# Robot vacuum and mop: product brief

**Who and why**
- For flats and small houses with hard floors and short rugs, where the owner wants sweeping, suction and damp wiping in one unattended pass.
- Sold under our consumer brand and made under contract, 60,000 a year.
- It sits at the cheap end of the market, so cost weighs heavily in every choice.

**Size and mass**
- Rigid body at most 350 mm across and 90 mm high, to pass under furniture.
- At most 3 kg.

**Cleaning**
- Swept width at least 300 mm, reaching along skirting boards.
- Suction 2,000 Pa.
- At least 300 ml of room for dust and 150 ml for water, both emptied or filled without tools.
- Travel speed at least 0.25 m/s.

**Power**
- Rating: 14.4 V, 22 W.
- 100 minutes of cleaning per charge.
- Our existing dock supplies 19 V at 0.6 A through two upward sprung contacts. They are 79 mm apart between centres, 40.5 mm behind the robot's front edge, and touch 10 mm above the floor. The dock sends an infrared beacon.

**Behaviour and safety**
- Notices furniture by light touch and, where it can, before touching.
- Stops at stairs when driving forward, and stops when lifted.
- Household safety to IEC 60335-1 and 60335-2-2. The 12 mm test finger must not reach a fan, even with the dust container out.
- Anything that opens bears a careless 10 N push at its edge.

**Environment**
- Indoors, with dust, hair, fluff and dripping water.

**The maker**
- A small-appliance contract factory with plastics moulding, presswork and assembly lines. Its usual suppliers cover machined, cast, formed and extruded metal, sheet metal, rubber, foam, textiles, springs, motors, batteries and electronics.

---

**What the brief turns into**

I take 2.5 kg as the design mass, which is 24.5 N on the floor. With a wet cloth dragging, I assume a resistance of 0.15 of the weight, or 3.7 N. Three rougher cases sit beside that: a bump at full speed, 10 N on the edge of whatever opens, and the robot set down hard on one wheel, for which I take 100 N.

Energy is the tightest budget. Four 18650 cells hold 14.4 V × 2.6 Ah = 37.4 Wh, and at 22 W that is 102 minutes. A main brush roller with a 5 W motor would leave 37.4 / 27 = 83 minutes, so the roller goes. Two side brushes sweep dirt towards a plain suction slot, nominally 66 × 11 mm, with a soft lip behind it.

A scanning turret would have only 9 mm between an 81 mm body and the 90 mm limit. I navigate by wheel encoders, bumper and infrared sensors instead.

**Packing a 315 mm disc**

From front to back lie the battery, the suction duct, the bin and the blower, with a wheel on each side of the bin. Dust and water share one bin, lifted out under a top lid. A drawer from the rear would save the lid and its hinges. But its rear wall would be the robot's outside, so the air couldn't leave there for the blower, and a tank that slides in level couldn't drop on to an upright valve spigot.

The dust room ahead of the filter is about 85 × 94 × 48 mm less the finger scoop, or 370 ml. The tank is about 105 × 40 × 48 mm, or 200 ml. At 2 ml/min the pump empties it in 100 minutes. The mop plate's grooves fork twice, so its four outlets lie equally far from the inlet.

The dock puts the belly at 10 mm. The blower's top comes to 71, the deck's underside is at 73.2 and the lid ends at 81.

**Wheels that carry their own gearbox**

A motor in line with the wheel is the obvious layout. With 31 mm of motor and 14 mm of gears inboard of a wheel at 105 mm, it would reach to 51 mm from the centreline, while the bin well needs 74.5. Moving the wheels out towards the rim could make that room, but the drive would still need a swing arm of its own. So the motor lies ahead of the wheel, parallel to the axle, and the gear case between them becomes the suspension arm. It swings round the motor's sleeve. The four gear centres add up to 51.75 mm, and 19° of swing gives 17 mm of drop. Near its end the case trips a switch, which reports a lifted robot.

The ratio is 28/14 × 36/12 × 44/13 × 38/12 = 64. At 5,300 rpm the 70 mm tyre runs at 0.30 m/s. Motor torque of 2.5 mN m × 64 × 0.66 for four meshes gives 0.1 N m. That is 2.9 N per wheel and 5.7 N for both, against 3.7 N needed.

A spring of about 11 N on a 31 mm horn presses each tyre down with 11 × 31 / 51.75 = 6.6 N. At a friction of 0.5 the pair grips with at least 6.6 N while the wheels are up, which suits the motors.

At a peak of 0.3 N m the last mesh carries 0.3 / 0.0114 = 26 N. On 4.9 mm of face, module 0.6 and a form factor of 0.3, that is 30 MPa at the acetal tooth's root, against a yield of about 65 MPa, acceptable for short peaks. The stainless axle runs in two sintered bushes. The dished hub puts the wheel's mid-plane only 2 mm from the middle of the nearer one, so 100 N at mid-tread bends the axle to just 33 MPa, and at the tyre's inner edge to about 190, under 304's yield of 205.

**Brushes and fan**

The brush gearboxes reuse the wheels' pinion, second gear and third gear, and end in a 50-tooth gear. That makes 36 to 1, 150 rpm and about 0.026 N m, or 0.3 N at the bristle tips. Each brush reaches 82 mm from an axis 91 mm off centre, so the sweep is 346 mm.

The bought blower has a 56 mm impeller at 18,000 rpm. Its tip speed is 53 m/s, and ρu² = 3,300 Pa, so 2,000 Pa asks for a pressure coefficient of 0.6, which is reasonable. Three bars across the fan duct's port leave gaps of 8.5 mm.

**Bumper, stairs and dock**

The bumper covers the front half and slides 4 mm along two posts under the top panel. Two acetal arms push it out. A 4 N spring on a 14 mm tail gives 1.1 N at a 49 mm tip, so a touch of about 2.3 N moves the bumper, and a flag on each arm leaves its light barrier.

At 0.3 m/s the robot carries 0.11 J, while the springs absorb only 2.3 N × 4 mm = 0.009 J. The infrared sensors behind three dark windows must therefore slow it to about 0.08 m/s before contact. What they miss hits the stops with about 0.1 J, which the posts must still be shown to bear.

Three cliff sensors look down at 0° and ±60°. The front one is 38 mm ahead of the caster roller. Stopping in that distance takes 1.2 m/s², or 3 N, which is within the grip before reaction time is counted.

The charging pads are 23 × 16 mm, the long side across, which forgives a crooked approach. At 16.8 V and 0.5 A the pack takes 8.4 W of the dock's 11.4 W.

**Making 60,000 a year**

This volume pays for injection moulds, so one moulding should do many jobs. The chassis carries the wheel wells, the lower brush gearboxes, the sensor tubes and the bosses. The upper shell includes the bin well. Housings are ABS and the bin is clear PC, with draft on their tall walls and slides only where a port, window or undercut needs one. The wheels' gear cases and covers are PA6-GF30, because spring load and shaft spacing must not creep, and they need left and right tools. Gears alternate between acetal and PA6 so that unlike plastics meet.

Pinions are hobbed brass, small enough to need metal on a 2 mm motor shaft. Axles are cold formed, charging pads stamped and plated, gaskets die cut. Motors, blower, pump, pack, switches, bushes and screws are bought.

**Leads, assembly and repair**

The main board lies over the battery, with nearly all its plugs at the edges. Leads run under the deck and down, and forked posts hold those of the blower and the pump beside the bin well. The battery plug has a different pitch, so it fits no other socket.

Nearly everything drops into the chassis from above: pads, sensors, ducts, blower, pump, wheel arms and hoods, brush drives, bumper arms, battery, board. The top is built separately, bin included. It is held 100 mm above its seat while its four leads are plugged in, then closed by six screws from below. The bumper strip goes on next and locks the bumper under the chassis ledge. Brushes and mop follow without screws.

**Check against the brief**

- Body: met, 315 mm wide, 317 mm long over the cloth's edge and 81 mm high, against 350 and 90.
- Mass: met on the 2.5 kg estimate, against 3 kg.
- Swept width: met, 346 mm against 300, about 15 mm beyond the body on each side.
- Suction: 2,000 Pa is the blower's rating at its full 18 W, and normal cleaning misses it, at about 1,850 Pa; at the mouth, to be tested.
- Dust and water: met without tools, 370 ml and 200 ml to the brim, against 300 and 150. Only about half the dust room lies below the inlet, so the rest depends on dust packing.
- Speed: met by calculation, 0.30 m/s against 0.25.
- Rating and 100 minutes: missed at full suction. With the blower at its full 18 W and about 6 W for the rest, I get 24 W and 94 minutes, so in normal cleaning the controller holds the blower to 16 W. That makes 22 W and 102 minutes, but pressure falls with the two-thirds power of the watts, to 2,000 × (16/18)^(2/3) = 1,850 Pa. Before release, a blower that makes 2,000 Pa on 22 − 6 = 16 W must be found, perhaps at a higher cost, and its suction and run time measured; the model still has the 18 W blower. There is no reserve for ageing cells, so the pack needs 18650s of higher capacity.
- Dock: met for the contacts, as the pads lie at the given places; homing on the beacon is to be tested.
- Touch, stairs and lifting: to be tested. No sensor looks down at the rear, so the controller lets the robot back only over floor it has just crossed.
- Test finger: met, 8.5 mm gaps against 12 mm. The rest of the safety standards: to be tested.
- 10 N on the open lid: not shown. It makes about 21 MPa in the hinges' necks, but up to 53 MPa in their 2.4 mm arms, close to PC's yield of about 60. The arms must be thickened; the welds and the deck are to be tested.
- Dust, hair and dripping water: to be tested. The button board lies bare under the buttons' gaps and needs a coating.
- Cost: not costed; the parts list must be priced.

Some weak spots stay open. A fully dropped wheel presses with only about 3 N and needs a longer, softer spring. The brush hubs hang to 3.6 mm and the caster dome to 4 mm above the floor, so sills and short rugs are a matter for trial, and both parts may have to rise. Nothing lifts the wet cloth off rugs: it needs a lift, or the buyer's leave to mop separately. Changing the battery means removing the mop and 18 screws; the buyer must say if that will do.

design.py (build123d, millimetres) builds the pieces and their assembly, and ends with product, the parts list, where each made piece names the folder of its shop programs. Its other words: bodies: what moves as one, the first standing still; joins: how the copies of a body hold; joints: a tree, each at 0 in the pose drawn; after: joints that move first; holds_by: the pair that keeps a setting, or hand, or load; stops: copies that meet at the end of a range; couples: gears, screws, belts and cables; followers: pushed along until they touch; rolls: how it runs on the floor; springs: their two ends; cables: drawn only; order: each copy with the way it comes from, and how far; show: about six seconds of the product at work; comes_out: pulls right out; along: threaded on before the wire is fixed; limbs: a latch, tab or flap that bends as part of its piece; yearly: how many are made in a year; spec: the ratings, loads, sizes and flows of such a product; drives: what moves each axis; tools: tool points with their payload. Part 1 of 3:

FILE: design.py
"""Round robot vacuum and mop. The front is -x, the robot's left is -y, the floor is z = 0."""
import functools
import math

from build123d import *


# Body
RADIUS, HEIGHT, WALL, DRAFT = 157.5, 81, 2.8, 1
BELLY_Z, BELLY_R = 10, 135  # the flat underside
FLOOR_Z = BELLY_Z + WALL
LEDGE_Z, LEDGE_R = 19.5, (142.5, 149)  # the ledge under which the bumper strip slides
LEDGE_TOP = LEDGE_Z + WALL
SKIRT_Z, SEAM_Z, RIM_Z, SHOULDER = 17, 21, 78.3, 9  # black edge, foot and top of the white wall
DECK_Z, DECK_R = 76, 141
SHELL_END, BUMPER_END, END_SLANT = -0.5, -6.5, 0.27
DISC_R, DISC_Z, LID_SEAM, SEAM_GAP = 143.5, 78.6, -47, 0.6
NOTCH = (137, 149, 12, 74.5)  # finger notch: from x, to x, half width, floor
TOWERS, TOWER_Z, TOWER_BORE = [(-107.5, 63.5), (4.5, 142.5), (100, 88)], 58, 9
BIG, SMALL = 2.9, 2.2  # thread-forming screws

# Bumper
BUMPER_WALL, BUMPER_TRAVEL, BUMPER_FLOAT, LIP_Z = 2.5, 4, 1.5, 76.2
LIP_R, FEET, FOOT_R = 139.6, (36, 84), 143.5  # the lip overlaps the deck; ribs at these angles ride on the chassis's ledge, also when a side hit skews the bumper
STRIP_Z, STRIP_R, STRIP_SCREW_R, STRIP_SCREWS, STRIP_BOSS_Z = 16.5, 148, 153.8, (12.3, 48, 77.7), 30.5
STRIP_RIBS = [(-4, 4), (21, 45), (-45, -21), (66, 76), (-76, -66)]  # degrees from the front
WINDOW_Z, WINDOW_H, FRONT_WINDOW, SIDE_WINDOW, SIDE_WINDOW_AT = 50, 9, 72, 45, 70
EYE_BOARD, EYE_R, EYE_SCREW = (31, 14), 148.4, 12  # obstacle sensor boards
EYE_WALLS = (4.3, 5.4)  # the shade's walls, from its middle
SLEEVE, SLEEVE_D = (-112, 45), 6
FEELER_PIVOT, FEELER_Z, FEELER_TIP, FEELER_TAIL, FEELER_ANCHOR = (-132, 22), 33, 28, 14, (-116, 55)
FEELER_R, FEELER_STOP, FEELER_PRELOAD = (4.6, 3), 24, 0.5  # radius at pivot and tip; the rest stop's place along the arm, and its degrees past the bumper
FEELER_EYE, FEELER_EYE_T, FEELER_POST = 2.4, 1.6, (2.6, 8)  # the spring's eye in the arm; its post on the chassis, across and high
TAIL_EYE = FEELER_PIVOT[0] + FEELER_TAIL, FEELER_PIVOT[1]
BUMPER_COIL, BUMPER_SPRING_Z = (0.5, 4), FEELER_Z + FEELER_EYE_T / 2  # wire and outside
BARRIER, BARRIER_EAR = (-131, 58), 7.5

# Top
BUTTON, BUTTON_D, BUTTON_DISH, BUTTON_TRAVEL, BUTTON_PLAY = (-80, 21.5), 17, 21, 0.25, 0.3
KEY_BOARD, KEY_BOARD_Z, KEY_SCREW = (18, 80), 69.5, 36
PANEL_POSTS, PANEL_POST_Z = [SLEEVE, (-57, 113)], 71
HINGE, HINGE_Y, HINGE_W, NECK, TAIL, LID_OPEN = (-54, 76.2), 94, 18, (8.8, 12.8), 18, 100
MAGNET, MAGNET_X, MAGNET_GAP = (10, 2), 122, 0.4  # the lid's catch

# Underside
CLIFF_R, CLIFF_AT, CLIFF, CLIFF_Z = 141.5, (0, 60, -60), (25, 9), (11.5, 24)
CLIFF_WALL, CLIFF_SEAT = 1.6, 13  # the black wall between sender and receiver; the seat of the panes
CLIFF_BOARD, CLIFF_PEGS = (33, 11), [(-13.5, 0), (13.5, 2.5)]
PAD, PAD_SIZE, PAD_Z, PAD_T, PAD_FOOT_Z, PAD_SCREW = (-117, 39.5), (16, 23), BELLY_Z, 0.4, 22.7, 12.5
PAD_FRAME, PAD_FRAME_Z, PAD_RAMP = (25, 28), PAD_Z + 0.2, 20  # nothing hangs under the belly to catch on a sill
MOUTH_X, MOUTH, MOUTH_RIM, COLLAR_Z = -41.3, (11, 66), (18, 70), 19
CASTER_X, SOCKET_D, SOCKET_Z, STEM_D, STEM_TOP = -111.5, 43, 28.2, 4, 40
STEM_L, STEM_FLOAT = 19.8, 0.5  # the stem bottoms in the carrier, and leaves this much under its head
ROLLER_D, ROLLER_W, TRAIL, ROLLER_PIN = 18, 16.6, 8.5, 2.5
WELL = [(-28.5, 91), (49.5, 91), (49.5, 118), (32, 118), (32, 135), (-28.5, 135)]
VENT_R, VENTS = 144.5, [10 + 3 * k for k in range(9)]  # exhaust slots
SPRUE, SPRUE_D = (14, 0), 5  # the stub of the chassis's sprue, over the mop plate
CLOTH, CLOTH_REAR, CLOTH_T = [(-2, 72), (32, 82), (50, 92), (61, 134), (72, 139)], 159, 4
MOP_CLIP, MOP_CLIP_W, MOP_CLIP_Z, MOP_PEG = (71, 108), 12, 20, (14, 50)
HEM, HEM_T = 2.4, 0.5  # the cloth's bound edge
GROOVE, GROOVE_WALL, DRIPS = 4, 1.5, (30, 90)  # the water's grooves in the mop plate, and its outlets
TAPES, TAPE = [(20, 0), (100, 70), (100, -70)], (20, 50, 0.6)

# Gears: teeth of wheel and pinion, modules; pinions are shifted out and wheels in
FINE, COARSE, SHIFT, BACKLASH, GEAR_PIN = 0.5, 0.6, 0.3, 0.1, 2
PINION, FIRST, SECOND, THIRD, AXLE_TEETH, BRUSH_TEETH = 14, (28, 12), (36, 13), (44, 12), 38, 50
GEAR_FACE, GEAR_H, GEAR_PIN_L, PIN_ROOM = 3, 8.5, 14, 14.6  # a pin's room is more than its longest length

# Wheel modules
WHEEL_X, WHEEL_Y, WHEEL_D, WHEEL_W, HUB_R, BLOCKS = 11, 105, 70, 19, 28.5, 20
AXLE_Z, AXLE_D, AXLE_L, AXLE_END, AXLE_SEAT = WHEEL_D / 2, 3.96, 30, 3.5, 8
TYRE_KEYS, TYRE_KEY = 10, (1.2, 6)  # lugs of the hub in the tyre: height and length
WHEEL_MESHES = [(PINION, FIRST[0], FINE), (FIRST[1], SECOND[0], FINE), (SECOND[1], THIRD[0], FINE), (THIRD[1], AXLE_TEETH, COARSE)]
SHAFTS = [sum(m * (a + b) / 2 for a, b, m in WHEEL_MESHES[:k]) for k in range(5)]  # from the motor to the axle
ARM = SHAFTS[-1]
PIVOT_X, CASE_Y, CASE_R, CASE_T, CASE_SPLIT, CASE_W = WHEEL_X - ARM, 115.3, 15, 2.2, 10, 14.1
GEAR_Z, JOURNAL_R, JOURNAL_L, BEARING_L = 2.8, 14, 27, 10.3
CASE_LUGS = [(33, 17.5), (33, -17.5), (-15.2, 8.8)]
HORN, HORN_W, FINGER, FINGER_LEAN, DROP = 31, 6, 22, 33, 19  # spring horn, switch finger and its lean, swing in degrees
LEVER_FREE, LEVER_TRAVEL = 12.5, 9  # the drop switch's lever, in degrees
HOOD_T, HOOD_ROOF, HOOD_NOSE, HOOD_ANCHOR = 1.8, 57.3, 52.8, 22
WHEEL_COIL, HORN_EYE, HORN_T = (0.8, 6.5), 2, 3  # the spring's wire and outside; its eye in the horn
SPRING_Y = CASE_Y + CASE_SPLIT + HORN_T / 2
HOOD_POST_X, HOOD_POST_D, HOOD_POST_Z = HOOD_ANCHOR + 2.4, 3.6, (AXLE_Z + HORN - WHEEL_COIL[0] / 2, DECK_Z - WALL - 0.5)  # the spring's post; the deck keeps the hook on it
HOOD_SCREWS, DROP_SWITCH = [(-63.5, 105), (20, 84), (44, 125)], (PIVOT_X + 4.2, 110)
CAN_D, WHEEL_CAN, BRUSH_CAN, CAN_SCREW = 24.4, 30.8, 18.4, 8.5  # motors 370 and 310

# Side brushes
BRUSH, BRUSH_R, BRUSH_POSE, DISH_R, DISH_Z = (-82.5, 91), 82, 169, (32, 17.5), 14
BRUSH_HUB_R, BRUSH_ARM_R, BRUSH_ARM_Z, TUFT_Z, TUFT_DIP, TUFT_ROOT, HEX = 12.5, 25, 10.2, 6.3, 14, (11, 5.6, 2.2), 4.8
BRUSH_MESHES = [(PINION, SECOND[0], FINE), (SECOND[1], THIRD[0], FINE), (THIRD[1], BRUSH_TEETH, COARSE)]
BRUSH_BENDS, BRUSH_GEAR_Z, BRUSH_BUSH_Z, BRUSH_COVER_Z = (-80, -45, -130), 18.5, 18, 27.6
CASE_PIN_Z, BRUSH_PIN_Z = 1, 15.2  # floors of the gear pins' seats
BRUSH_SCREWS = [(-56.3, 80), (-102, 76), (-60.5, 46)]

# Bin, air and water
BIN_X, BIN_Y, BIN_Z, BIN_T, BIN_TAPER, PARTITION = (-31.5, 75.5), 68.5, (20, 70), 2.2, 3, 27
PARTITION_T, BIN_LEAD, BIN_KEY, WELL_GAP = 2.1, (1.5, 2), (-56, 6.5), 0.6  # the partition's thickness; the chamfer of the bin's foot; y and reach of its key
INLET, OUTLET = (-21, 21, 44, 58), (-38, 2, 25, 37.5)  # y from, y to, z from, z to
GASKET_T, GASKET_GAP, FLAP_T, FLAP_OPEN, FILTER_X = 3, 2.25, 0.1, 33, (54, 67)
FOAM_T, FOAM_GAP = 2, 1.35  # foam tape, free and as fitted
BIN_RIM = BIN_Y + (BIN_Z[1] - BIN_Z[0]) * math.tan(math.radians(BIN_TAPER))
HANDLE_X, HANDLE_Z, HANDLE_L, HANDLE_ARM, FILLER = 25, 73.8, 30, 4.6, (64, 48)  # the pins lie over the filled bin's centre of mass
EAR_Y, EAR_T, EAR_Z, HANDLE_EYE, SCOOP = BIN_RIM + 0.3, 3, 67.5, 6.4, (50, 26, 6)
HANDLE_Y = EAR_Y + EAR_T + 0.4 + HANDLE_ARM
RISER_Z, RISER_SCREW = (20.2, 63), 39.5
FAN, FAN_Z, PLENUM_Z, FAN_EARS, PLENUM_SCREWS = (115, -18), 46, 43, [(110, 19), (110, -55)], [(93, 14.5), (93, -50.5)]
IMPELLER_D, FAN_RPM = 56, 18000
GRILLE_BARS, GRILLE_BAR = 3, 2  # count and width of the bars across the fan duct's port
WATER_X, WATER_Y, WATER_Z, PUMP_X, PUMP_EAR = 55, (48, 38), 16.8, 90, 14.5
DRAIN, GUIDES, GUIDE_Y, GUIDE_Z = (WATER_X, 28), (-20, 44), 80.5, 54  # the well's drain; forked posts that hold the blower's and the pump's leads
MANIFOLD_H, MANIFOLD_SCREW, MANIFOLD_EAR, WATER_BORE = 4, (WATER_X, 56), (15.9, 17.9), 1.5

# Battery and boards
PACK_X, PACK, CLAMP_SCREW = -68.1, (37, 68, 37), (-66, 38.5)
PACK_TOP = FLOOR_Z + PACK[2]
CLAMP_Z, CLAMP_FOOT = PACK_TOP + FOAM_GAP, PACK_TOP - 1
PCB_T, BOARD_Z, BOARD_SCREWS = 1.6, 56, [(-96, 50), (-53.5, 54)]
BOARD = [(-49.5, 80), (-99.5, 80), (-99.5, 55), (-124, 55)]
SOCKETS = {  # poles, x, y, direction of the row
    "left wheel": (6, -58.5, -75.5, 0), "right wheel": (6, -58.5, 75.5, 0), "left eye": (5, -73, -75.5, 0), "right eye": (5, -73, 75.5, 0),
    "left cliff": (4, -85.5, -75.5, 0), "right cliff": (4, -85.5, 75.5, 0), "left brush": (2, -95, -75.5, 0), "right brush": (2, -95, 75.5, 0),
    "left bump": (3, -119.5, -34, 90), "right bump": (3, -119.5, 34, 90), "front cliff": (4, -119.5, -8, 90), "front eye": (5, -119.5, 7, 90),
    "dock": (2, -119.5, -21, 90), "keys": (6, -104, 0, 90), "pump": (2, -54, 67.5, 90), "fan": (4, -54, -42, 90), "battery": (5, -54, 42, 90)}
PLUG_H = 8
PACK_PLUG_PITCH, PACK_PLUG_H = 2.5, 9.8  # the battery's plug is a JST XH, which fits none of the PH sockets

SIDES, CUT, KEEP = (-1, 1), Mode.SUBTRACT, Mode.INTERSECT
ON_BASE = (Align.CENTER, Align.CENTER, Align.MIN)


# ---------------------------------------------------------------- sketches and features

def lean(height, draft=DRAFT):
    return height * math.tan(math.radians(draft))


def polar(r, angle, about=(0, 0)):
    return about[0] + r * math.cos(math.radians(angle)), about[1] + r * math.sin(math.radians(angle))


def pair(*points):
    """Each point on the left, then on the right."""
    return [(x, side * y) for side in SIDES for x, y in points]


def outline(*corners):
    """A sketch through corners (x, y) or (x, y, radius)."""
    face = Face(Wire.make_polygon([c[:2] for c in corners]))
    for x, y, r in (c for c in corners if len(c) > 2 and c[2] > 0):
        face = face.fillet_2d(r, [face.vertices().sort_by_distance((x, y, 0))[0]])
    return face


def rect(x0, x1, y0, y1, r=0):
    return outline((x0, y0, r), (x1, y0, r), (x1, y1, r), (x0, y1, r))


def centred(length, width, r=0):
    return rect(-length / 2, length / 2, -width / 2, width / 2, r)


def belt(*circles):
    """The sketch that a belt encloses round circles (x, y, r), taken anticlockwise."""
    after = circles[1:] + circles[:1]
    normals = [math.degrees(math.atan2(b[1] - a[1], b[0] - a[0]) - math.acos((a[2] - b[2]) / math.dist(a[:2], b[:2]))) for a, b in zip(circles, after)]
    edges = []
    for k, (a, b) in enumerate(zip(circles, after)):
        start, end = normals[k - 1], normals[k]
        edges.append(Edge.make_three_point_arc(*(polar(a[2], start + (end - start) % 360 * f, a) for f in (0, 0.5, 1))))
        edges.append(Edge.make_line(polar(a[2], end, a), polar(b[2], end, b)))
    return Face(Wire(edges))


def slot(length, width):
    return belt(((width - length) / 2, 0, width / 2), ((length - width) / 2, 0, width / 2))


def prism(sketch, z0, z1, draft=0):
    """The sketch extruded from z0 to z1. It narrows on the way by the draft; a negative draft widens it."""
    solid = Solid.extrude(sketch.moved(Pos(Z=z0)), (0, 0, z1 - z0))
    if draft:
        walls = [f for f in solid.faces() if abs(f.normal_at().Z) < 0.5]
        solid = solid.draft(walls, Plane((0, 0, z0), z_dir=(0, 0, z1 - z0)), draft)
    return solid


def revolved(*profile, start=0, arc=360):
    """A profile of (r, z) or (r, z, radius) revolved about z."""
    return Solid.revolve(outline(*profile).moved(Rot(Z=start) * Rot(X=90)), arc, Axis.Z)


def cone(d, z0, z1, draft=0):
    return revolved((0, z0), (d / 2, z0), (d / 2 - lean(abs(z1 - z0), draft), z1), (0, z1))


def pad(sketch, z0, z1, draft=0, mode=Mode.ADD):
    add(prism(sketch, z0, z1, draft), mode=mode)


def peg(d, z0, z1, draft=0, mode=Mode.ADD):
    add(cone(d, z0, z1, draft), mode=mode)


def turn(*profile, start=0, arc=360, mode=Mode.ADD):
    add(revolved(*profile, start=start, arc=arc), mode=mode)


def bore(d, mouth, end, lead=0.3, draft=0):
    """A hole from mouth to end with a lead-in chamfer."""
    turn((0, mouth), (d / 2 + lead, mouth), (d / 2, mouth + math.copysign(lead, end - mouth)), (d / 2 - lean(abs(end - mouth), draft), end), (0, end), mode=CUT)


def bush_seat(d, mouth, way):
    """The press seat of a sintered bush, 4 long, with its lead-in."""
    r = d / 2 - 0.03
    turn((0, mouth), (r + 0.3, mouth), (r, mouth + 1.1 * way), (r, mouth + 4 * way), (0, mouth + 4 * way), mode=CUT)


def boss(screw, root, top):
    peg(2.1 * screw, top, root, -0.6)


def pilot(screw, mouth, end):
    bore(round(0.82 * screw, 1), mouth, end, draft=0.55)


def along_x(x=0):
    """Sketch x is the product's y, sketch y is height; z runs along the product's x."""
    return Plane.YZ.offset(x).location


def along_y(x=0, z=0, side=-1):
    """z runs outward on that side; on the left, sketch y is height."""
    return Plane((x, 0, z), x_dir=(1, 0, 0), z_dir=(0, side, 0)).location


def on_rim(angle, r=0):
    """x points outward, that many degrees from the front toward the left."""
    return Rot(Z=180 + angle) * Pos(X=r)


def teeth(count, module, shift):
    """An involute spur gear's sketch, 20 degrees, with a tooth on +x."""
    pitch, alpha = module * count / 2, math.radians(20)
    base, tip, root = pitch * math.cos(alpha), pitch + module * (1 + shift), pitch - module * (1.25 - shift)
    involute = lambda r: math.tan(a := math.acos(min(base / r, 1))) - a
    thick = module * (math.pi / 2 + 2 * shift * math.tan(alpha)) - BACKLASH / 2
    half = lambda r: math.degrees(thick / 2 / pitch + involute(pitch) - involute(r))
    low = base if base > root + 0.1 else root
    flank, step, edges = (low, (low + tip) / 2, tip), 360 / count, []
    for at in (k * step for k in range(count)):
        edges.append(Edge.make_three_point_arc(*(polar(r, at - half(r)) for r in flank)))
        edges.append(Edge.make_line(polar(tip, at - half(tip)), polar(tip, at + half(tip))))
        edges.append(Edge.make_three_point_arc(*(polar(r, at + half(r)) for r in flank[::-1])))
        ends = polar(low, at + half(low)), polar(low, at + step - half(low))
        edges.append(Edge.make_three_point_arc(ends[0], polar(root, at + step / 2), ends[1]))
    return Face(Wire(edges))


def hexagon(across):
    return outline(*(polar(across / math.sqrt(3), 60 * k) for k in range(6)))


def mesh_angles(meshes, directions, last):
    """How each shaft of a train is turned for its teeth to mesh, given the last one's angle."""
    angles = [last]
    for (driver, driven, _), way in zip(meshes[::-1], directions[::-1]):
        angles.insert(0, way + 180 / driver - (angles[0] - way - 180) * driven / driver)
    return angles


def brush_shafts(side):
    """Motor, second gear, third gear and brush axis."""
    points = [BRUSH]
    for (a, b, m), bend in zip(BRUSH_MESHES[::-1], BRUSH_BENDS):
        points.insert(0, polar(m * (a + b) / 2, bend, points[0]))
    return [(x, side * y) for x, y in points]


def brush_case(inset=0):
    motor, second, _, brush = brush_shafts(1)
    return belt((*motor, 13.6 - inset), (*second, 12.6 - inset), (*brush, 18.7 - inset))


def journal_r(y):
    """The cradle's radius at y, round the drafted motor sleeve."""
    return JOURNAL_R + 0.12 - lean(CASE_Y - y, 0.55)


def plenum_outline(inset=0):
    x = BIN_X[1] + GASKET_GAP + lean(COLLAR_Z - BIN_Z[0], BIN_TAPER) + 5
    return belt((x, FAN[1] - 25, 5 - inset), (*FAN, 19 - inset), (x, FAN[1] + 25, 5 - inset))


# ---------------------------------------------------------------- chassis

def behind(x, z0, z1, draft=DRAFT):
    """What lies behind the slanted gap at the bumper's ends."""
    near, far = x - END_SLANT * (RADIUS - 130), x + END_SLANT * 7.5
    return prism(outline((near, -130), (far, -165), (170, -165), (170, 165), (far, 165), (near, 130)), z0, z1, draft)


@functools.cache
def belly(t):
    """The chassis's outer body (t = 0), or the room above its skin at a depth t."""
    front_top, rear_top = (70, 70) if t else (LEDGE_TOP, SEAM_Z)
    with BuildPart() as body:
        edge = RADIUS - 1.7 * t
        turn((0, BELLY_Z + t), (BELLY_R, BELLY_Z + t), (edge - 0.1, SKIRT_Z + 0.55 * t), (edge + 0.4 * t, rear_top), (0, rear_top))
        add(behind(SHELL_END + t - lean(rear_top - SEAM_Z), rear_top + 1, 5), mode=KEEP)
        turn((0, BELLY_Z + t), (BELLY_R - t / 2, BELLY_Z + t, 6 - t), (LEDGE_R[0] - t / 2, LEDGE_Z + t), (LEDGE_R[1] + t, LEDGE_Z + t), (LEDGE_R[1] + t, front_top), (0, front_top))
        with Locations(*pair(BRUSH)):  # dished recesses of the brushes
            turn((0, 5), (DISH_R[0] + 3.6, 5), (DISH_R[0] + 3.6, BELLY_Z + t - 1), (DISH_R[1], DISH_Z + t), (0, DISH_Z + t), mode=CUT)
    return body.part


def under_skin(solid, place):
    """What hangs under the chassis's skin of a solid at that place."""
    return solid.moved(place).cut(belly(WALL / 2))


def caster_socket(grow):
    return cone(SOCKET_D + 2 * grow, BELLY_Z - 1, SOCKET_Z + grow, DRAFT).moved(Pos(X=CASTER_X))


def tower(grow):
    return cone(TOWER_BORE + 2 * grow, BELLY_Z - 1, TOWER_Z - 2 + 1.25 * grow, 0.8)


def pad_frame():
    """The frame round a charging pad, with a ramp at its front."""
    half, flat = PAD_FRAME[0] / 2, PAD_SIZE[0] / 2 + 0.8
    side = outline((-half - 1, PAD_FRAME_Z + lean(half + 1 - flat, PAD_RAMP)), (-flat, PAD_FRAME_Z), (20, PAD_FRAME_Z), (20, 30), (-half - 1, 30))
    return prism(centred(*PAD_FRAME, 2.5), PAD_FRAME_Z - 1, LEDGE_Z, -DRAFT).intersect(prism(side, -20, 20).moved(along_y())).solid()


def cliff_half(inset):
    """One side of a cliff window, from the wall in its middle to its round end."""
    r = CLIFF[1] / 2 - inset
    return outline((CLIFF_WALL / 2 + inset / 4, -r), (CLIFF[0] / 2 - inset, -r, r - 0.1), (CLIFF[0] / 2 - inset, r, r - 0.1), (CLIFF_WALL / 2 + inset / 4, r))


def lead_guide(root):
    """A post whose fork holds a lead that runs along x."""
    top = GUIDE_Z + 5
    fork = prism(outline((-1.2, GUIDE_Z - 1.4), (1.2, GUIDE_Z - 1.4), (1.3, top - 1), (1.8, top), (-1.8, top), (-1.3, top - 1)), -3, 3).moved(along_x())
    return prism(centred(1.5, 7), top, root, -0.55).cut(fork)


def well_kerb(root):
    """The wall that closes the bin well down to the floor; the ducts and the hoses lie in its notches."""
    ring = lambda g: rect(BIN_X[0] - g, BIN_X[1] + g, -BIN_Y - g, BIN_Y + g, 7 + g)
    notches = [prism(rect(-40, -25, -MOUTH[1] / 2 - 2.55, MOUTH[1] / 2 + 2.55), COLLAR_Z - 0.5, 22), prism(rect(70, 85, FAN[1] - 31, FAN[1] + 31), COLLAR_Z - FOAM_GAP, 22)]
    notches += [prism(slot(12, 5.2).moved(Pos(y, WATER_Z + 3.4) * Rot(Z=90)), 70, 85).moved(along_x()) for y in WATER_Y]
    return prism(ring(3.2), BIN_Z[0] + 0.2, root, -DRAFT).cut(prism(ring(1.4), 22, root - 1, DRAFT), *notches)


def feeler_stop():
    """The post on which the right bumper arm rests while the bumper is off."""
    tip = Vector(feeler_points(1)[0])
    edge = FEELER_R[0] + (FEELER_R[1] - FEELER_R[0]) * FEELER_STOP / tip.length
    return Pos(*FEELER_PIVOT) * Rot(Z=math.degrees(math.atan2(tip.Y, tip.X)) + FEELER_PRELOAD) * Pos(FEELER_STOP, edge + 1.85)


def make_chassis():
    root, (motor, second, third, _) = BELLY_Z + 0.5, brush_shafts(1)
    with BuildPart() as chassis:
        # walls of the wheel well and cradles of the arm
        pad(outline((-58.7, 88.6), (51.9, 88.6), (51.9, 120.4), (34.4, 120.4), (34.4, 137.4), (-28.5, 137.4), (-28.5, 115.1), (-58.7, 115.1)), root, AXLE_Z, 0.55)
        pad(outline((-56.3, 91), *WELL[1:5], (-30, 135), (-30, 112.7), (-56.3, 112.7)), root, AXLE_Z + 1, -0.55, CUT)
        with Locations(along_y(PIVOT_X, AXLE_Z, 1)):
            turn((0, 85), (journal_r(85), 85), (journal_r(116), 116), (0, 116), mode=CUT)
        pad(rect(PIVOT_X - 5, PIVOT_X + 5, CASE_Y + CASE_W, CASE_Y + CASE_W + 2.4), root, 30, 0.55)
        # lower half of the brush gearbox
        pad(brush_case(-0.15), root, BRUSH_COVER_Z, 0.55)
        pad(brush_case(1.7), root, BRUSH_COVER_Z + 1, -0.55, CUT)
        with Locations(second, third):
            peg(4.2, BRUSH_GEAR_Z - 0.2, root, -DRAFT)
        with Locations(BRUSH):
            peg(12.8, BRUSH_BUSH_Z + 4, root, -DRAFT)
        # towers, posts and bosses
        with Locations(*TOWERS):
            add(tower(1.6))
        for screw, top, places in ((BIG, AXLE_Z, HOOD_SCREWS), (SMALL, BRUSH_COVER_Z, BRUSH_SCREWS), (SMALL, BOARD_Z, BOARD_SCREWS), (SMALL, CLAMP_FOOT, [CLAMP_SCREW]),
                                   (SMALL, PAD_FOOT_Z, [(PAD[0] + s * PAD_SCREW, PAD[1]) for s in SIDES]), (SMALL, RISER_Z[0], [(MOUTH_X, RISER_SCREW)]),
                                   (SMALL, LEDGE_TOP, [(BARRIER[0] + BARRIER_EAR, BARRIER[1])])):
            with Locations(*places):
                boss(screw, root, top)
        with Locations(FEELER_ANCHOR):  # the bumper spring's hook goes over this post, and its first coil lies on the shoulder
            shoulder = BUMPER_SPRING_Z - BUMPER_COIL[1] / 2
            peg(4.6, shoulder, root, -0.6)
            peg(FEELER_POST[0], shoulder, shoulder + FEELER_POST[1], 0.6)
        with Locations(FEELER_PIVOT):
            peg(6.2, FEELER_Z - 0.1, root, -0.6)
            peg(4.4, FEELER_Z - 0.1, FEELER_Z + 3.1)
        with Locations(feeler_stop()):
            peg(3.6, FEELER_Z + 3, root, -0.6)
        with Locations(*[(x + 0.95, GUIDE_Y) for x in GUIDES]):
            add(lead_guide(root))
        with Locations(MOP_CLIP):
            pad(centred(MOP_CLIP_W + 4.8, 7.4, 1), root, MOP_CLIP_Z, DRAFT)
        pad(rect(PACK_X - 19, PACK_X + 7, PACK[1] / 2 + 0.2, PACK[1] / 2 + 2.2), root, 30, 0.55)  # battery bay
        pad(rect(PACK_X - PACK[0] / 2 - 2.2, PACK_X - PACK[0] / 2 - 0.1, 12, PACK[1] / 2 + 2.2), root, 30, 0.55)
        for y in (12, 60):  # seats of the bin
            pad(rect(-27, 70, y, y + 1.9), root, BIN_Z[0], DRAFT)
        for x in (-20, -4, 30, 44):  # floor ribs under the bin
            pad(rect(x, x + 1.9, -1, 89.5), root, BIN_Z[0] - 0.5, DRAFT)
        for x, y0, y1 in ((58, 76, 138), (82, 66, 124), (112, 64, 98)):  # bulkheads
            pad(rect(x, x + 2.3, y0, y1), root, 40, 0.55)
        pad(rect(50, 113, 76, 78.3), root, 40, 0.55)
        mirror(about=Plane.XZ)
        with Locations(Pos(-42, -62) * Rot(Z=90)):
            add(lead_guide(root))
        add(well_kerb(root))
        add(caster_socket(2))
        with Locations((CASTER_X, 0)):
            peg(8.4, STEM_TOP, SOCKET_Z, -DRAFT)
        with Locations(*pair((CASTER_X - 4, 15))):  # rests under the board's front sockets
            peg(3.4, BOARD_Z, SOCKET_Z, -0.6)
        with Locations((MOUTH_X, 0)):
            pad(centred(MOUTH[0] + 5.2, MOUTH[1] + 5.2, 5), root, COLLAR_Z, 0.55)
        pad(plenum_outline(), COLLAR_Z - FOAM_GAP, root, -0.55)
        pad(plenum_outline(2), COLLAR_Z - FOAM_GAP, root, 0.55, CUT)
        pump_ears = [(PUMP_X + 7, sum(WATER_Y) / 2 + s * PUMP_EAR) for s in SIDES]
        for screw, top, places in ((BIG, FAN_Z, FAN_EARS), (SMALL, COLLAR_Z, PLENUM_SCREWS + pump_ears), (SMALL, MANIFOLD_EAR[0], [MANIFOLD_SCREW])):
            with Locations(*places):
                boss(screw, root, top)
        for y, d in zip(WATER_Y, (3.4, 7.6)):  # seats of the water manifold
            with Locations((WATER_X, y)):
                peg(d, root, WATER_Z - MANIFOLD_H / 2, DRAFT)
        with Locations(*[on_rim(a, CLIFF_R) * Rot(Z=90) for a in CLIFF_AT]):
            pad(slot(CLIFF[0] + 2.8, CLIFF[1] + 2.8), root, CLIFF_Z[1], 0.55)
            with Locations(*CLIFF_PEGS):
                peg(3.4, CLIFF_Z[1], CLIFF_SEAT + 1, -0.6)
                turn((0, CLIFF_Z[1]), (0.95, CLIFF_Z[1]), (0.95, CLIFF_Z[1] + 2), (0.7, CLIFF_Z[1] + 2.4), (0, CLIFF_Z[1] + 2.4))
        add(belly(WALL / 2), mode=KEEP)
        # the skin and what shows from below
        add(belly(0).cut(belly(WALL)))
        turn((152.3, SEAM_Z - 2), (154.5, SEAM_Z - 2), (154.4, SEAM_Z + 2.8), (152.6, SEAM_Z + 2.8), start=-84, arc=168)  # lip in the shell
        with Locations(*[on_rim(a, CLIFF_R) * Rot(Z=90) for a in CLIFF_AT]):
            pad(slot(CLIFF[0] + 3.6, CLIFF[1] + 3.6), CLIFF_Z[0], CLIFF_Z[0] + 1.5)
            add(prism(slot(CLIFF[0] + 3.6, CLIFF[1] + 3.6), CLIFF_Z[0] + 1.5, LEDGE_Z + 1, -DRAFT).cut(*[belly(WALL / 2).moved((on_rim(0, CLIFF_R) * Rot(Z=90)).inverse())]))
            with PolarLocations(0, 2):  # a black tube for the sender and one for the receiver, each behind its own pane
                pad(cliff_half(0), CLIFF_Z[0] - 2, CLIFF_SEAT, mode=CUT)
                pad(cliff_half(0.8), CLIFF_SEAT, CLIFF_Z[1] + 1, -0.55, CUT)
        with Locations(*pair(PAD)):
            pad(rect(-16, 19.5, -15.3, 15.3, 2.5), BELLY_Z - 1, BELLY_Z + 1, mode=CUT)
        for place in pair(PAD):
            add(under_skin(pad_frame(), Pos(*place)))
        with Locations(*pair(PAD)):
            pad(centred(PAD_SIZE[0] + 0.4, PAD_SIZE[1] + 0.4), BELLY_Z - 2, PAD_FOOT_Z, -DRAFT, CUT)
        with Locations((MOUTH_X, 0)):
            pad(centred(*MOUTH_RIM, 4), BELLY_Z + 1, BELLY_Z - 1.5)
            pad(centred(MOUTH[0] + 2, MOUTH[1] + 2, 3.5), BELLY_Z - 2, COLLAR_Z + 1, -0.55, CUT)
        for place in pair(BRUSH):  # hair guard
            add(under_skin(revolved((13.2, DISH_Z + 4), (13.6, DISH_Z - 1.2), (16.8, DISH_Z - 1.2), (17.2, DISH_Z + 4)), Pos(*place)))
        with Locations(*pair(BRUSH)):
            bore(6.4, DISH_Z, BRUSH_BUSH_Z + 1)
            bush_seat(9, BRUSH_BUSH_Z + 4, -1)
        with Locations(SPRUE):
            peg(SPRUE_D, BELLY_Z - 1.5, BELLY_Z + 1)
        add(caster_socket(0), mode=CUT)
        with Locations((CASTER_X, 0)):
            bore(STEM_D + 0.2, STEM_TOP, SOCKET_Z - 1)
        with Locations(*pair(*TOWERS)):
            add(tower(0), mode=CUT)
            peg(3.4, TOWER_Z - 3, TOWER_Z + 1, mode=CUT)
        for side in SIDES:
            pad(outline(*[(x, side * y) for x, y in WELL]), BELLY_Z - 1, 20, -0.55, CUT)
        with Locations(*[on_rim(s * a, STRIP_SCREW_R - 1) for a in STRIP_SCREWS for s in SIDES]):
            peg(15.5, LEDGE_Z - 1, LEDGE_TOP + 1, mode=CUT)  # room for the bumper's bosses
        with Locations(*[Rot(Z=s * a) * Pos(X=VENT_R) for a in VENTS for s in SIDES]):
            pad(slot(12, 3.4), BELLY_Z, 20, mode=CUT)
        with Locations(*pair(MOP_CLIP)):
            pad(centred(MOP_CLIP_W + 1.2, 3.6), BELLY_Z - 1, MOP_CLIP_Z + 1, DRAFT, CUT)
        with Locations(*pair(MOP_PEG)):
            pad(slot(7, 5.6).moved(Rot(Z=90)), BELLY_Z - 1, FLOOR_Z + 1, DRAFT, CUT)
        with Locations((WATER_X, WATER_Y[1])):
            bore(4.5, WATER_Z - MANIFOLD_H / 2, BELLY_Z - 1, 0.2)
        with Locations(DRAIN):  # drips from the tank's valve run on to the mop
            bore(3, FLOOR_Z, BELLY_Z - 1, 1)
        with Locations(*pair(second, third)):
            bore(GEAR_PIN - 0.02, BRUSH_GEAR_Z - 0.2, BRUSH_PIN_Z, 0.2)
        for screw, top, places in ((BIG, AXLE_Z, pair(*HOOD_SCREWS)), (SMALL, BRUSH_COVER_Z, pair(*BRUSH_SCREWS)), (SMALL, BOARD_Z, pair(*BOARD_SCREWS)), (SMALL, CLAMP_FOOT, pair(CLAMP_SCREW)),
                                   (SMALL, PAD_FOOT_Z, pair(*[(PAD[0] + s * PAD_SCREW, PAD[1]) for s in SIDES])), (SMALL, RISER_Z[0], pair((MOUTH_X, RISER_SCREW))),
                                   (SMALL, LEDGE_TOP, pair((BARRIER[0] + BARRIER_EAR, BARRIER[1]))), (SMALL, FEELER_Z + 3.1, pair(FEELER_PIVOT)),
                                   (BIG, FAN_Z, FAN_EARS), (SMALL, COLLAR_Z, PLENUM_SCREWS + pump_ears)):
            with Locations(*places):
                pilot(screw, top, max(top - 6 * screw, FLOOR_Z + (2.5 if top >= LEDGE_TOP else -0.8)))
        with Locations(MANIFOLD_SCREW):
            pilot(SMALL, MANIFOLD_EAR[0], MANIFOLD_EAR[1] - 7)
    return chassis.part


def make_mouth_seal():
    with BuildPart() as seal:
        pad(centred(MOUTH[0] + 4.8, MOUTH[1] + 4.8, 4.8), COLLAR_Z, RISER_Z[0] + 0.4)
        pad(centred(MOUTH[0] + 2.1, MOUTH[1] + 2.1, 3.5), COLLAR_Z, 3.2, 0.6)
        pad(centred(MOUTH[0] - 0.3, MOUTH[1] - 0.3, 2.4), RISER_Z[0] + 1, 3, 0.6, CUT)
        with Locations(along_y()):  # only the rear wall hangs down, as a lip
            pad(outline((-9, 2), (3.5, 2), (1.5, BELLY_Z - 1.5), (-9, BELLY_Z - 1.5)), -40, 40, mode=CUT)
    return seal.part


def make_charging_pad():
    half, rise, r, foot = PAD_SIZE[0] / 2, PAD_FOOT_Z - PAD_Z, 0.6, PAD_SCREW + 3.5
    right = [(half, 0, r + PAD_T), (half, rise, r), (foot, rise), (foot, rise + PAD_T), (half - PAD_T, rise + PAD_T, r + PAD_T), (half - PAD_T, PAD_T, r)]
    with BuildPart() as contact:
        with Locations(along_y()):
            pad(outline(*right, *[(-c[0], *c[1:]) for c in right[::-1]]), -PAD_SIZE[1] / 2, PAD_SIZE[1] / 2)
        with Locations((-PAD_SCREW, 0), (PAD_SCREW, 0)):
            peg(2.5, rise - 1, rise + 1, mode=CUT)
        with Locations((PAD_SCREW, 7)):  # the lead is soldered in here
            peg(1.5, rise - 1, rise + 1, mode=CUT)
    return contact.part


def make_cliff_window():
    with BuildPart() as pane:
        pad(cliff_half(0.1), 0, CLIFF_SEAT - CLIFF_Z[0] - 0.2)
    return pane.part


def make_cliff_board():
    with BuildPart() as board:
        pad(centred(*CLIFF_BOARD, 3), 0, PCB_T)
        with Locations(*[(x, -y) for x, y in CLIFF_PEGS]):
            peg(2, 0, PCB_T, mode=CUT)
    return board.part


# ---------------------------------------------------------------- shell, panel, lid and bumper

def wall_r(z):
    return RADIUS - lean(z - SEAM_Z)


def bin_body(grow, z0, z1):
    """The bin's outside, grown all round, between two heights."""
    g = grow + lean(z0 - BIN_Z[0], BIN_TAPER)
    return prism(rect(BIN_X[0] - g, BIN_X[1] + g, -BIN_Y - g, BIN_Y + g, 7 + g), z0, z1, -BIN_TAPER)


@functools.cache
def shell_body(t):
    """The shell's outer body (t = 0), or the room inside it; its wall runs all round."""
    foot = SEAM_Z - t
    with BuildPart() as body:
        turn((0, foot), (wall_r(foot) - t, foot), (wall_r(RIM_Z - t) - t, RIM_Z - t, SHOULDER - t), (DECK_R - 0.4 + t, RIM_Z - t), (DECK_R - 0.6 + t, DECK_Z - t), (0, DECK_Z - t))
        pad(rect(NOTCH[0] - t, NOTCH[1] + t, -NOTCH[2] - t, NOTCH[2] + t, 5.5 + t), RIM_Z + 0.1, NOTCH[3] - t, 12, CUT)
    return body.part


def deck_body(t):
    return revolved((0, 68 - t), (DECK_R + 0.15 - t, 68 - t), (DECK_R - t, DECK_Z - t, 0 if t else 1.2), (0, DECK_Z - t))


def rear_half(x):
    return behind(x, SEAM_Z - 3, HEIGHT, 0.6)


def handle_recess(side, grow):
    """Room in the deck for an arm of the bin's handle, folded either way."""
    reach = HANDLE_L + 3 + grow
    return prism(rect(HANDLE_X - reach, HANDLE_X + reach, *sorted((side * BIN_Y, side * (HANDLE_Y + 0.8 + grow))), 1), EAR_Z - 0.5 - grow, DECK_Z + (-1 if grow else 1), -DRAFT)


def key_slot(grow):
    """The slot in the well for the bin's key."""
    y, end = BIN_KEY[0], BIN_X[1] + BIN_KEY[1] + WELL_GAP
    return prism(rect(BIN_X[1] - 1, end + grow, y - 2 - grow, y + 2 + grow), BIN_Z[0] + (0.5 if grow else 0), DECK_Z + (-1 if grow else 1), -0.7)


def well_ramp(end, z, y):
    """A rib on the well's front (0) or rear (1) wall that leads the bin past the gasket below it."""
    at = lambda gap, z: (BIN_X[end] + (2 * end - 1) * (gap + lean(z - BIN_Z[0], BIN_TAPER)), z)
    return prism(outline(at(1.5, z), at(0.2, z), at(0.2, z + 3), at(1, z + 11), at(1.5, z + 11)), -y - 0.8, -y + 0.8).moved(along_y())


def make_shell():
    under, half = DECK_Z - WALL, HINGE_W / 2
    with BuildPart() as shell:
        add(shell_body(0))
        add(rear_half(SHELL_END), mode=KEEP)
        add(deck_body(0).cut(rear_half(SHELL_END + 1)))
        add(shell_body(WALL).intersect(rear_half(SHELL_END - 1)), mode=CUT)
        add(deck_body(WALL), mode=CUT)
        # bin well with ports for the two ducts
        add([bin_body(WELL_GAP + WALL, BIN_Z[0] + 0.5, under + 1), key_slot(2)])
        for x in (-16, 36):
            for side in SIDES:
                pad(rect(x, x + 1.7, *sorted((side * 72, side * 87))), under + 1, under - 7, 0.6)
        for side in SIDES:
            pad(rect(64, 65.7, *sorted((side * 72, side * 122))), under + 1, under - 7, 0.6)
        for y, end in ((-66, 120), (30, 134), (62, 122)):
            pad(rect(79, end, y, y + 1.7), under + 1, under - 7, 0.6)
        add([handle_recess(side, 2.2) for side in SIDES])
        add([bin_body(WELL_GAP, BIN_Z[0], DECK_Z + 1), key_slot(0), *(handle_recess(side, 0) for side in SIDES)], mode=CUT)
        ports = RISER_Z[1] + 0.5, PLENUM_Z + 0.5  # they follow the ducts, which close them
        with Locations(along_x()):
            wide, narrow = MOUTH[1] / 2 + 3, INLET[1] + 6.7
            pad(outline((-wide, BIN_Z[0]), (wide, BIN_Z[0]), (narrow, ports[0]), (-narrow, ports[0])), -45, -25, mode=CUT)
        pad(rect(70, 90, FAN[1] - 29, FAN[1] + 29), BIN_Z[0], ports[1], BIN_TAPER, CUT)
        add([well_ramp(end, ports[end], y) for end, port in enumerate((INLET, OUTLET)) for y in (port[0] + 6, port[1] - 6)])
        with Locations(*pair(*TOWERS)):
            boss(BIG, under + 2.4, TOWER_Z)
            pilot(BIG, TOWER_Z, under)
        with Locations(*pair(*PANEL_POSTS)):  # cups for the panel's posts
            peg(10, under + 1, PANEL_POST_Z - 2, DRAFT)
            peg(SLEEVE_D + 0.3, PANEL_POST_Z, DECK_Z + 1, -DRAFT, CUT)
            peg(3.4, PANEL_POST_Z - 3, PANEL_POST_Z + 1, mode=CUT)
        with Locations(*pair((HINGE[0], HINGE_Y))):  # slots of the hinges, between two ribs
            with GridLocations(1, HINGE_W + 3.2, 1, 2):
                pad(rect(-8, TAIL + 6, -0.85, 0.85), under + 1, under - 4, 0.6)
            pad(rect(-10, NECK[1] + 0.6, -half - 0.3, half + 0.3), under - 1, DECK_Z + 1, mode=CUT)
        for side in SIDES:
            with Locations(along_y(*HINGE, side)):
                peg(3.25, HINGE_Y - half - 3.6, HINGE_Y + half + 3.6, mode=CUT)
        with Locations((MAGNET_X, 0)):
            seat = DISC_Z - 2 * MAGNET[1] - MAGNET_GAP
            peg(MAGNET[0] + 3.6, under + 0.5, seat - 1.8, DRAFT)
            peg(MAGNET[0] + 0.2, seat, DECK_Z + 1, -DRAFT, CUT)
        with Locations((BUTTON[0], 0)):
            pad(centred(KEY_BOARD[0] + 6, KEY_BOARD[1] + 3, 3), under - 1, DECK_Z + 1, mode=CUT)
    return shell.part


def top_disc():
    return revolved((0, DISC_Z), (DISC_R, DISC_Z), (DISC_R - 0.1, HEIGHT, 1.2), (0, HEIGHT))


def make_panel():
    with BuildPart() as panel:
        add(top_disc())
        pad(rect(LID_SEAM - SEAM_GAP / 2, 150, -150, 150), DECK_Z, HEIGHT + 1, mode=CUT)
        for start, arc in ((114, 36), (166, 28), (210, 36)):  # rim that stands on the deck
            turn((133.5, DECK_Z), (135, DECK_Z), (135, DISC_Z + 1), (133.5, DISC_Z + 1), start=start, arc=arc)
        inner, outer = (HINGE_Y + s * (HINGE_W / 2 + 2.5) for s in SIDES)
        for y0, y1 in ((-122, -outer), (-inner, inner), (outer, 122)):
            pad(rect(-51.5, -50, y0, y1), DECK_Z, DISC_Z + 1)
        pad(rect(-98, -96.5, -90, 90), DECK_Z, DISC_Z + 1)
        with Locations(*pair(*[(HINGE[0], HINGE_Y + s * (HINGE_W / 2 + 2)) for s in SIDES])):  # caps of the hinge seats
            pad(centred(6, 3.2), DECK_Z, DISC_Z + 1)
        for side in SIDES:
            with Locations(along_y(*HINGE, side)):
                peg(3.25, HINGE_Y - HINGE_W / 2 - 4, HINGE_Y + HINGE_W / 2 + 4, mode=CUT)
        with Locations(*pair(*PANEL_POSTS)):
            peg(SLEEVE_D, DISC_Z, PANEL_POST_Z, 0.55)
            pilot(BIG, PANEL_POST_Z, DISC_Z + 0.7)
        with Locations(*pair((BUTTON[0], KEY_SCREW))):
            boss(SMALL, DISC_Z + 1, KEY_BOARD_Z)
            pilot(SMALL, KEY_BOARD_Z, DISC_Z)
        with Locations(*pair(BUTTON)):
            turn((0, DISC_Z - 1), (BUTTON_D / 2 + 0.2, DISC_Z - 1), (BUTTON_D / 2 + 0.2, HEIGHT - 0.9), (BUTTON_DISH / 2, HEIGHT), (0, HEIGHT), mode=CUT)
    return panel.part


def make_button():
    top, flange, stem = HEIGHT - DISC_Z, 10, KEY_BOARD_Z + 5 - DISC_Z
    with BuildPart() as button:
        turn((0, top), (BUTTON_D / 2, top, 0.7), (BUTTON_D / 2, -BUTTON_PLAY), (flange, -BUTTON_PLAY), (flange, -1.5), (7.1, -1.5), (7, top - 1.5), (1.6, top - 1.5), (1.5, stem), (0, stem))
    return button.part


def make_key_board():
    with BuildPart() as board:
        pad(centred(*KEY_BOARD, 2), 0, PCB_T)
        with Locations(*pair((0, KEY_SCREW))):
            peg(2.5, 0, PCB_T, mode=CUT)
    return board.part


def make_lid():
    edge = LID_SEAM + SEAM_GAP / 2
    with BuildPart() as lid:
        add(top_disc())
        with Locations(along_y()):  # the front edge is undercut to swing clear of the panel
            pad(outline((-150, DISC_Z - 1), (edge + 1.5, DISC_Z - 1), (edge, HEIGHT - 0.3), (edge, HEIGHT + 1), (-150, HEIGHT + 1)), -150, 150, mode=CUT)
        turn((133.5, DECK_Z), (135, DECK_Z), (135, DISC_Z + 1), (133.5, DISC_Z + 1), start=-106, arc=212)
        for x, half in ((-25, 131.8), (5, 134), (40, 128), (88, 101)):  # ribs
            pad(rect(x, x + 1.3, -half, half), DECK_Z + 0.6, DISC_Z + 1)
        for y, end in ((-90, 99.5), (-30, 130.8), (30, 130.8), (90, 99.5)):
            pad(rect(-24.5, end, y - 0.65, y + 0.65), DECK_Z + 0.6, DISC_Z + 1)
        with Locations(*pair(*[(HINGE[0] + 19, HINGE_Y + s * (HINGE_W / 2 + 0.75)) for s in SIDES])):  # seats of the hinges
            pad(centred(13, 1.3), DECK_Z + 0.6, DISC_Z + 1)
        with Locations((MAGNET_X, 0)):
            r = MAGNET[0] / 2 + 0.1
            turn((r, DISC_Z - 1.6), (r + 1.2, DISC_Z - 1.6), (r + 1.2, DISC_Z + 1), (r, DISC_Z + 1))
    return lid.part


def make_lid_hinge():
    inner, outer, half, deck = *NECK, HINGE_W / 2, DECK_Z - WALL - HINGE[1]
    with BuildPart() as hinge:  # a gooseneck
        turn((inner, 0), (outer, 0), (outer - lean(half, 0.6), half), (inner + lean(half, 0.6), half), start=-LID_OPEN - 25, arc=LID_OPEN + 27)
        pad(rect(inner - 0.2, 26, 0, DISC_Z - HINGE[1]), 0, half, 0.6)
        with Locations(Rot(Z=-LID_OPEN)):  # the spoke, and the tail that stops the open lid under the deck
            pad(rect(0, outer - 1, -1.8, 1.8), 0, half, 0.6)
            pad(rect(inner - 1.6, TAIL, deck - 3.2, deck), 0, half, 0.6)
        turn((0, 0), (2.1, 0), (2, half), (1.52, half), (1.49, half + 2.7), (1.2, half + 3), (0, half + 3))
        mirror(about=Plane.XY)
    return hinge.part


@functools.cache
def bumper_room():
    foot, top = SEAM_Z - 1, RIM_Z - BUMPER_WALL
    return revolved((0, foot), (wall_r(foot) - BUMPER_WALL, foot), (wall_r(top) - BUMPER_WALL, top - 0.4, SHOULDER - BUMPER_WALL), (LIP_R, LIP_Z + 0.2), (0, LIP_Z + 0.2))


def window_places():
    return [(0, FRONT_WINDOW), (SIDE_WINDOW_AT, SIDE_WINDOW), (-SIDE_WINDOW_AT, SIDE_WINDOW)]


def window_prism(length, grow, start=140, end=165):
    return prism(slot(length + 2 * grow, WINDOW_H + 2 * grow), start, end).moved(Pos(Z=WINDOW_Z) * along_x())

def window_openings(end=165):
    """Front, left and right."""
    # The side openings run square to the robot's side, as their slides do
    x = polar(wall_r(WINDOW_Z) - BUMPER_WALL - 0.4, 180 - SIDE_WINDOW_AT)[0]
    sides = [prism(slot(SIDE_WINDOW - 1.2, WINDOW_H + 0.2), 130, end).moved(along_y(x, WINDOW_Z, side)) for side in SIDES]
    return [window_prism(FRONT_WINDOW, 0.1, end=end).moved(on_rim(0)), *sides]


def make_bumper():
    x, y = SLEEVE
    with BuildPart() as bumper:
        turn((LIP_R, SEAM_Z), (RADIUS, SEAM_Z), (wall_r(RIM_Z), RIM_Z, SHOULDER), (LIP_R, RIM_Z))
        add(bumper_room(), mode=CUT)
        for side in SIDES:  # lead-ins for the arms' tips
            turn((150, SEAM_Z), (RADIUS - BUMPER_WALL + 1, SEAM_Z), (150, SEAM_Z + 12), start=180 + side * FEELER_TIP - 4, arc=8, mode=CUT)
        with Locations(*[on_rim(s * a) for a in FEET for s in SIDES]):  # the ledge runs between these ribs and the strip
            pad(rect(FOOT_R, RADIUS - 1.5, -0.8, 0.8), STRIP_BOSS_Z, LEDGE_TOP + 0.04, 0.6)
        add(behind(BUMPER_END, SEAM_Z - 1, HEIGHT, -0.6), mode=CUT)
        for side in SIDES:  # slotted tabs
            with Locations(along_y(side=-1) * Pos(Z=-side * y)):
                pad(outline((-137.5, LIP_Z + 0.2), (x + 6.5, LIP_Z + 0.55), (x + 6.5, RIM_Z), (-137.5, RIM_Z)), -8, 8)
        with Locations(*pair((x - BUMPER_TRAVEL / 2, y))):
            pad(centred(SLEEVE_D + BUMPER_TRAVEL, SLEEVE_D + 2 * BUMPER_FLOAT, 3), DECK_Z, HEIGHT, mode=CUT)
        with Locations(*[on_rim(s * a, STRIP_SCREW_R) for a in STRIP_SCREWS for s in SIDES]):
            pad(belt((0, 0, 2.4), (0.9, 0, 2.4)), SEAM_Z, STRIP_BOSS_Z, -0.6)
            pilot(SMALL, SEAM_Z, STRIP_BOSS_Z - 1.2)
        add(window_openings(), mode=CUT)
    return bumper.part


def wall_band(outer, inner):
    """The bumper's wall near the windows, between two depths under its face."""
    low, high = WINDOW_Z - 12, WINDOW_Z + 12
    return revolved((wall_r(low) - inner, low), (wall_r(low) - outer, low), (wall_r(high) - outer, high), (wall_r(high) - inner, high), start=-40, arc=80)


def window(length):
    with BuildPart() as pane:
        add(wall_band(0.1, BUMPER_WALL + 0.5).intersect(window_prism(length, 0)))
        add(wall_band(BUMPER_WALL + 0.03, BUMPER_WALL + 1.3).intersect(window_prism(length, 2.5)))
        with Locations(*[Pos(0, s * EYE_SCREW, WINDOW_Z) * along_x() for s in SIDES]):
            boss(SMALL, 154, EYE_R)
            pilot(SMALL, EYE_R, EYE_R + 5.8)
    return pane.part


def make_front_window():
    return window(FRONT_WINDOW)


def make_side_window():
    return window(SIDE_WINDOW)


def make_eye_board():
    with BuildPart() as board:
        pad(centred(*EYE_BOARD, 2), 0, PCB_T)
        with Locations((-EYE_SCREW, 0), (EYE_SCREW, 0)):
            peg(2.5, 0, PCB_T, mode=CUT)
    return board.part


def eye_cells():
    """The rooms in the shade: the dock receiver's between the sender's and the phototransistor's, which reach round the window's bosses."""
    wall, end = EYE_WALLS[1], EYE_SCREW + 2.6
    sides = [outline((s * wall, -5.2), (s * 9.6, -5.2), (s * 9.6, -2.6), (s * end, -2.6, 2.4), (s * end, 2.6, 2.4), (s * wall, 2.6)) for s in SIDES]
    return [prism(cell, 0, 6, 0.6) for cell in (rect(-EYE_WALLS[0], EYE_WALLS[0], -5.2, 2.6), *sides)]


def make_eye_shade():
    end = EYE_SCREW + 3.8
    half = [(10.8, -6.4), (10.8, -3.8), (end, -3.8, 3.6), (end, 3.8, 3.6)]
    with BuildPart() as shade:  # black walls from the board up to the pane
        pad(outline(*half, *[(-c[0], *c[1:]) for c in half[::-1]]), 0, 5.5, 0.6)
        add(eye_cells(), mode=CUT)
        add(wall_band(0, BUMPER_WALL + 1.35).moved((Pos(Z=WINDOW_Z) * along_x(EYE_R)).inverse()), mode=CUT)
    return shade.part


def make_bumper_strip():
    top = LEDGE_Z - 0.4
    screws = [on_rim(s * a, STRIP_SCREW_R) for a in STRIP_SCREWS for s in SIDES]
    with BuildPart() as strip:
        turn((STRIP_R, STRIP_Z), (RADIUS - 0.6, STRIP_Z), (RADIUS - 0.05, STRIP_Z + 0.5), (RADIUS, SEAM_Z), (RADIUS - BUMPER_WALL, SEAM_Z), (RADIUS - BUMPER_WALL, top), (STRIP_R, top), start=90, arc=180)
        add(behind(BUMPER_END, SEAM_Z + 1, 5, 0), mode=CUT)
        for start, end in STRIP_RIBS:
            turn((154.4, STRIP_Z - 2.8), (156, STRIP_Z - 2.8), (156, STRIP_Z + 1), (154.4, STRIP_Z + 1), start=180 + start, arc=end - start)
        with Locations(*[on_rim(a) for a in CLIFF_AT]):  # scallops round the cliff sensors
            pad(outline((140, -25), (152.6, -13, 8), (152.6, 13, 8), (140, 25)), STRIP_Z - 0.1, top + 0.1, mode=CUT)
        with Locations(*screws):
            pad(belt((0, 0, 2.9), (0.5, 0, 2.9)), STRIP_Z + 1, SEAM_Z)
            peg(4.6, STRIP_Z - 1, STRIP_Z + 2, mode=CUT)
            peg(2.5, STRIP_Z, SEAM_Z + 1, mode=CUT)
    return strip.part


def feeler_points(side):
    """Tip, flag and tail of a bumper arm, from its pivot."""
    tip = polar(wall_r(FEELER_Z + 3) - BUMPER_WALL - FEELER_R[1], 180 - FEELER_TIP)
    return [(x - FEELER_PIVOT[0], side * (y - FEELER_PIVOT[1])) for x, y in (tip, BARRIER, TAIL_EYE)]


def make_right_bumper_arm():
    tip, flag, tail = feeler_points(1)
    with BuildPart() as arm:
        pad(belt((0, 0, FEELER_R[0]), (*tip, FEELER_R[1])), 0, 3)
        pad(belt((0, 0, 4.5), (*tail, 3)), 0, 3)
        with Locations(flag):
            pad(centred(3.4, 1.5), 1, -7, 0.6)
        with Locations(tail):  # the spring's eye
            peg(8, FEELER_EYE_T, 4, mode=CUT)
            peg(FEELER_EYE, -1, 4, mode=CUT)
        bore(4.6, 0, 4)
    return arm.part


def mirrored(piece, plane=Plane.XZ):
    with BuildPart() as other:
        add(piece)
        mirror(about=plane, mode=Mode.REPLACE)
    return other.part


def make_left_bumper_arm():
    return mirrored(make_right_bumper_arm())


# ---------------------------------------------------------------- gears

def make_pinion():
    with BuildPart() as pinion:
        pad(teeth(PINION, FINE, SHIFT), 0, 4)
        peg(2, 0, 4, mode=CUT)
    return pinion.part


def cluster(counts, pinion_module):
    with BuildPart() as gear:
        pad(teeth(counts[0], FINE, -SHIFT), 0, GEAR_FACE)
        pad(teeth(counts[1], pinion_module, SHIFT), GEAR_FACE, GEAR_H)
        bore(GEAR_PIN + 0.15, 0, GEAR_H, 0.2)
    return gear.part


def make_first_gear():
    return cluster(FIRST, FINE)


def make_second_gear():
    return cluster(SECOND, FINE)


def make_third_gear():
    return cluster(THIRD, COARSE)


def make_axle_gear():
    with BuildPart() as gear:
        pad(teeth(AXLE_TEETH, COARSE, -SHIFT), GEAR_FACE + 0.6, GEAR_H)
        turn((3.7, GEAR_H), (3.8, GEAR_H - 2.6), (8.2, GEAR_H - 2.6), (8.3, GEAR_H), mode=CUT)
        peg(6.6, GEAR_FACE + 1, -0.4, 0.6)
        turn((0, -0.4), (AXLE_D / 2 + 0.3, -0.4), (AXLE_D / 2 + 0.03, -0.1), (AXLE_D / 2 + 0.03, 0.45), (AXLE_END / 2 - 0.03, 0.96), (AXLE_END / 2 - 0.03, GEAR_H), (0, GEAR_H), mode=CUT)  # it seats on the axle's step
    return gear.part


def make_brush_gear():
    low, top = BRUSH_GEAR_Z + GEAR_FACE + 0.6, BRUSH_GEAR_Z + GEAR_H
    with BuildPart() as gear:
        pad(teeth(BRUSH_TEETH, COARSE, -SHIFT), low, top)
        turn((3.7, top), (3.8, top - 2.6), (11.7, top - 2.6), (11.8, top), mode=CUT)
        peg(5.85, low, DISH_Z - 1.2, 0.55)  # runs in a sintered bush of 6 mm
        peg(5, top - 1, top + 2.6)
        pad(hexagon(HEX), DISH_Z - 1.2, 6.8, 0.55)
        peg(2.8, top + 3, 8.5, 0.55, CUT)
    return gear.part


# ---------------------------------------------------------------- wheel modules

def arm_outline(inset=0):
    return belt((0, 0, CASE_R - inset), (ARM, 0, CASE_R - inset))


def lug(x, y):
    inward = (x, math.copysign(CASE_R - 1.2, y)) if x > 0 else polar(CASE_R - 1.2, math.degrees(math.atan2(y, x)))
    return belt((*inward, 2.6), (x, y, 2.6))


@functools.cache
def make_left_gear_case():
    with BuildPart() as case:
        pad(arm_outline(), 0, CASE_SPLIT, 0.7)
        for x, y in CASE_LUGS:
            pad(lug(x, y), 0, CASE_SPLIT, 0.7)
        pad(belt(*[(*polar(r, 90 + FINGER_LEAN), 2.5) for r in (CASE_R - 2, FINGER)]), 0, CASE_T)  # presses the drop switch in the last 6 degrees of the swing
        pad(arm_outline(1.7), CASE_T, CASE_SPLIT + 1, -0.8, CUT)
        peg(2 * JOURNAL_R, 0, -JOURNAL_L, 0.55)  # motor sleeve, on which the arm swings
        peg(CAN_D + 0.2, 0, -JOURNAL_L - 1, -0.55, CUT)
        bore(6.5, 0, CASE_T)
        with Locations((0, -CAN_SCREW), (0, CAN_SCREW)):
            peg(3.4, 0, CASE_T, mode=CUT)
        with Locations(*[(x, 0) for x in SHAFTS[1:4]]):
            peg(4.4, CASE_T, GEAR_Z - 0.2)
            bore(GEAR_PIN - 0.02, GEAR_Z - 0.2, CASE_PIN_Z, 0.2)
        with Locations((ARM, 0)):  # seats of the two sintered bushes, 4 x 8 x 4
            peg(12.4, 0, -BEARING_L, 0.55)
            peg(5.5, -BEARING_L, CASE_T, 0.55, CUT)
            for mouth, way in ((CASE_T, -1), (-BEARING_L, 1)):
                bush_seat(8, mouth, way)
        with Locations(*CASE_LUGS):
            pilot(SMALL, CASE_SPLIT, 1.2)
    return case.part


def make_right_gear_case():
    return mirrored(make_left_gear_case())
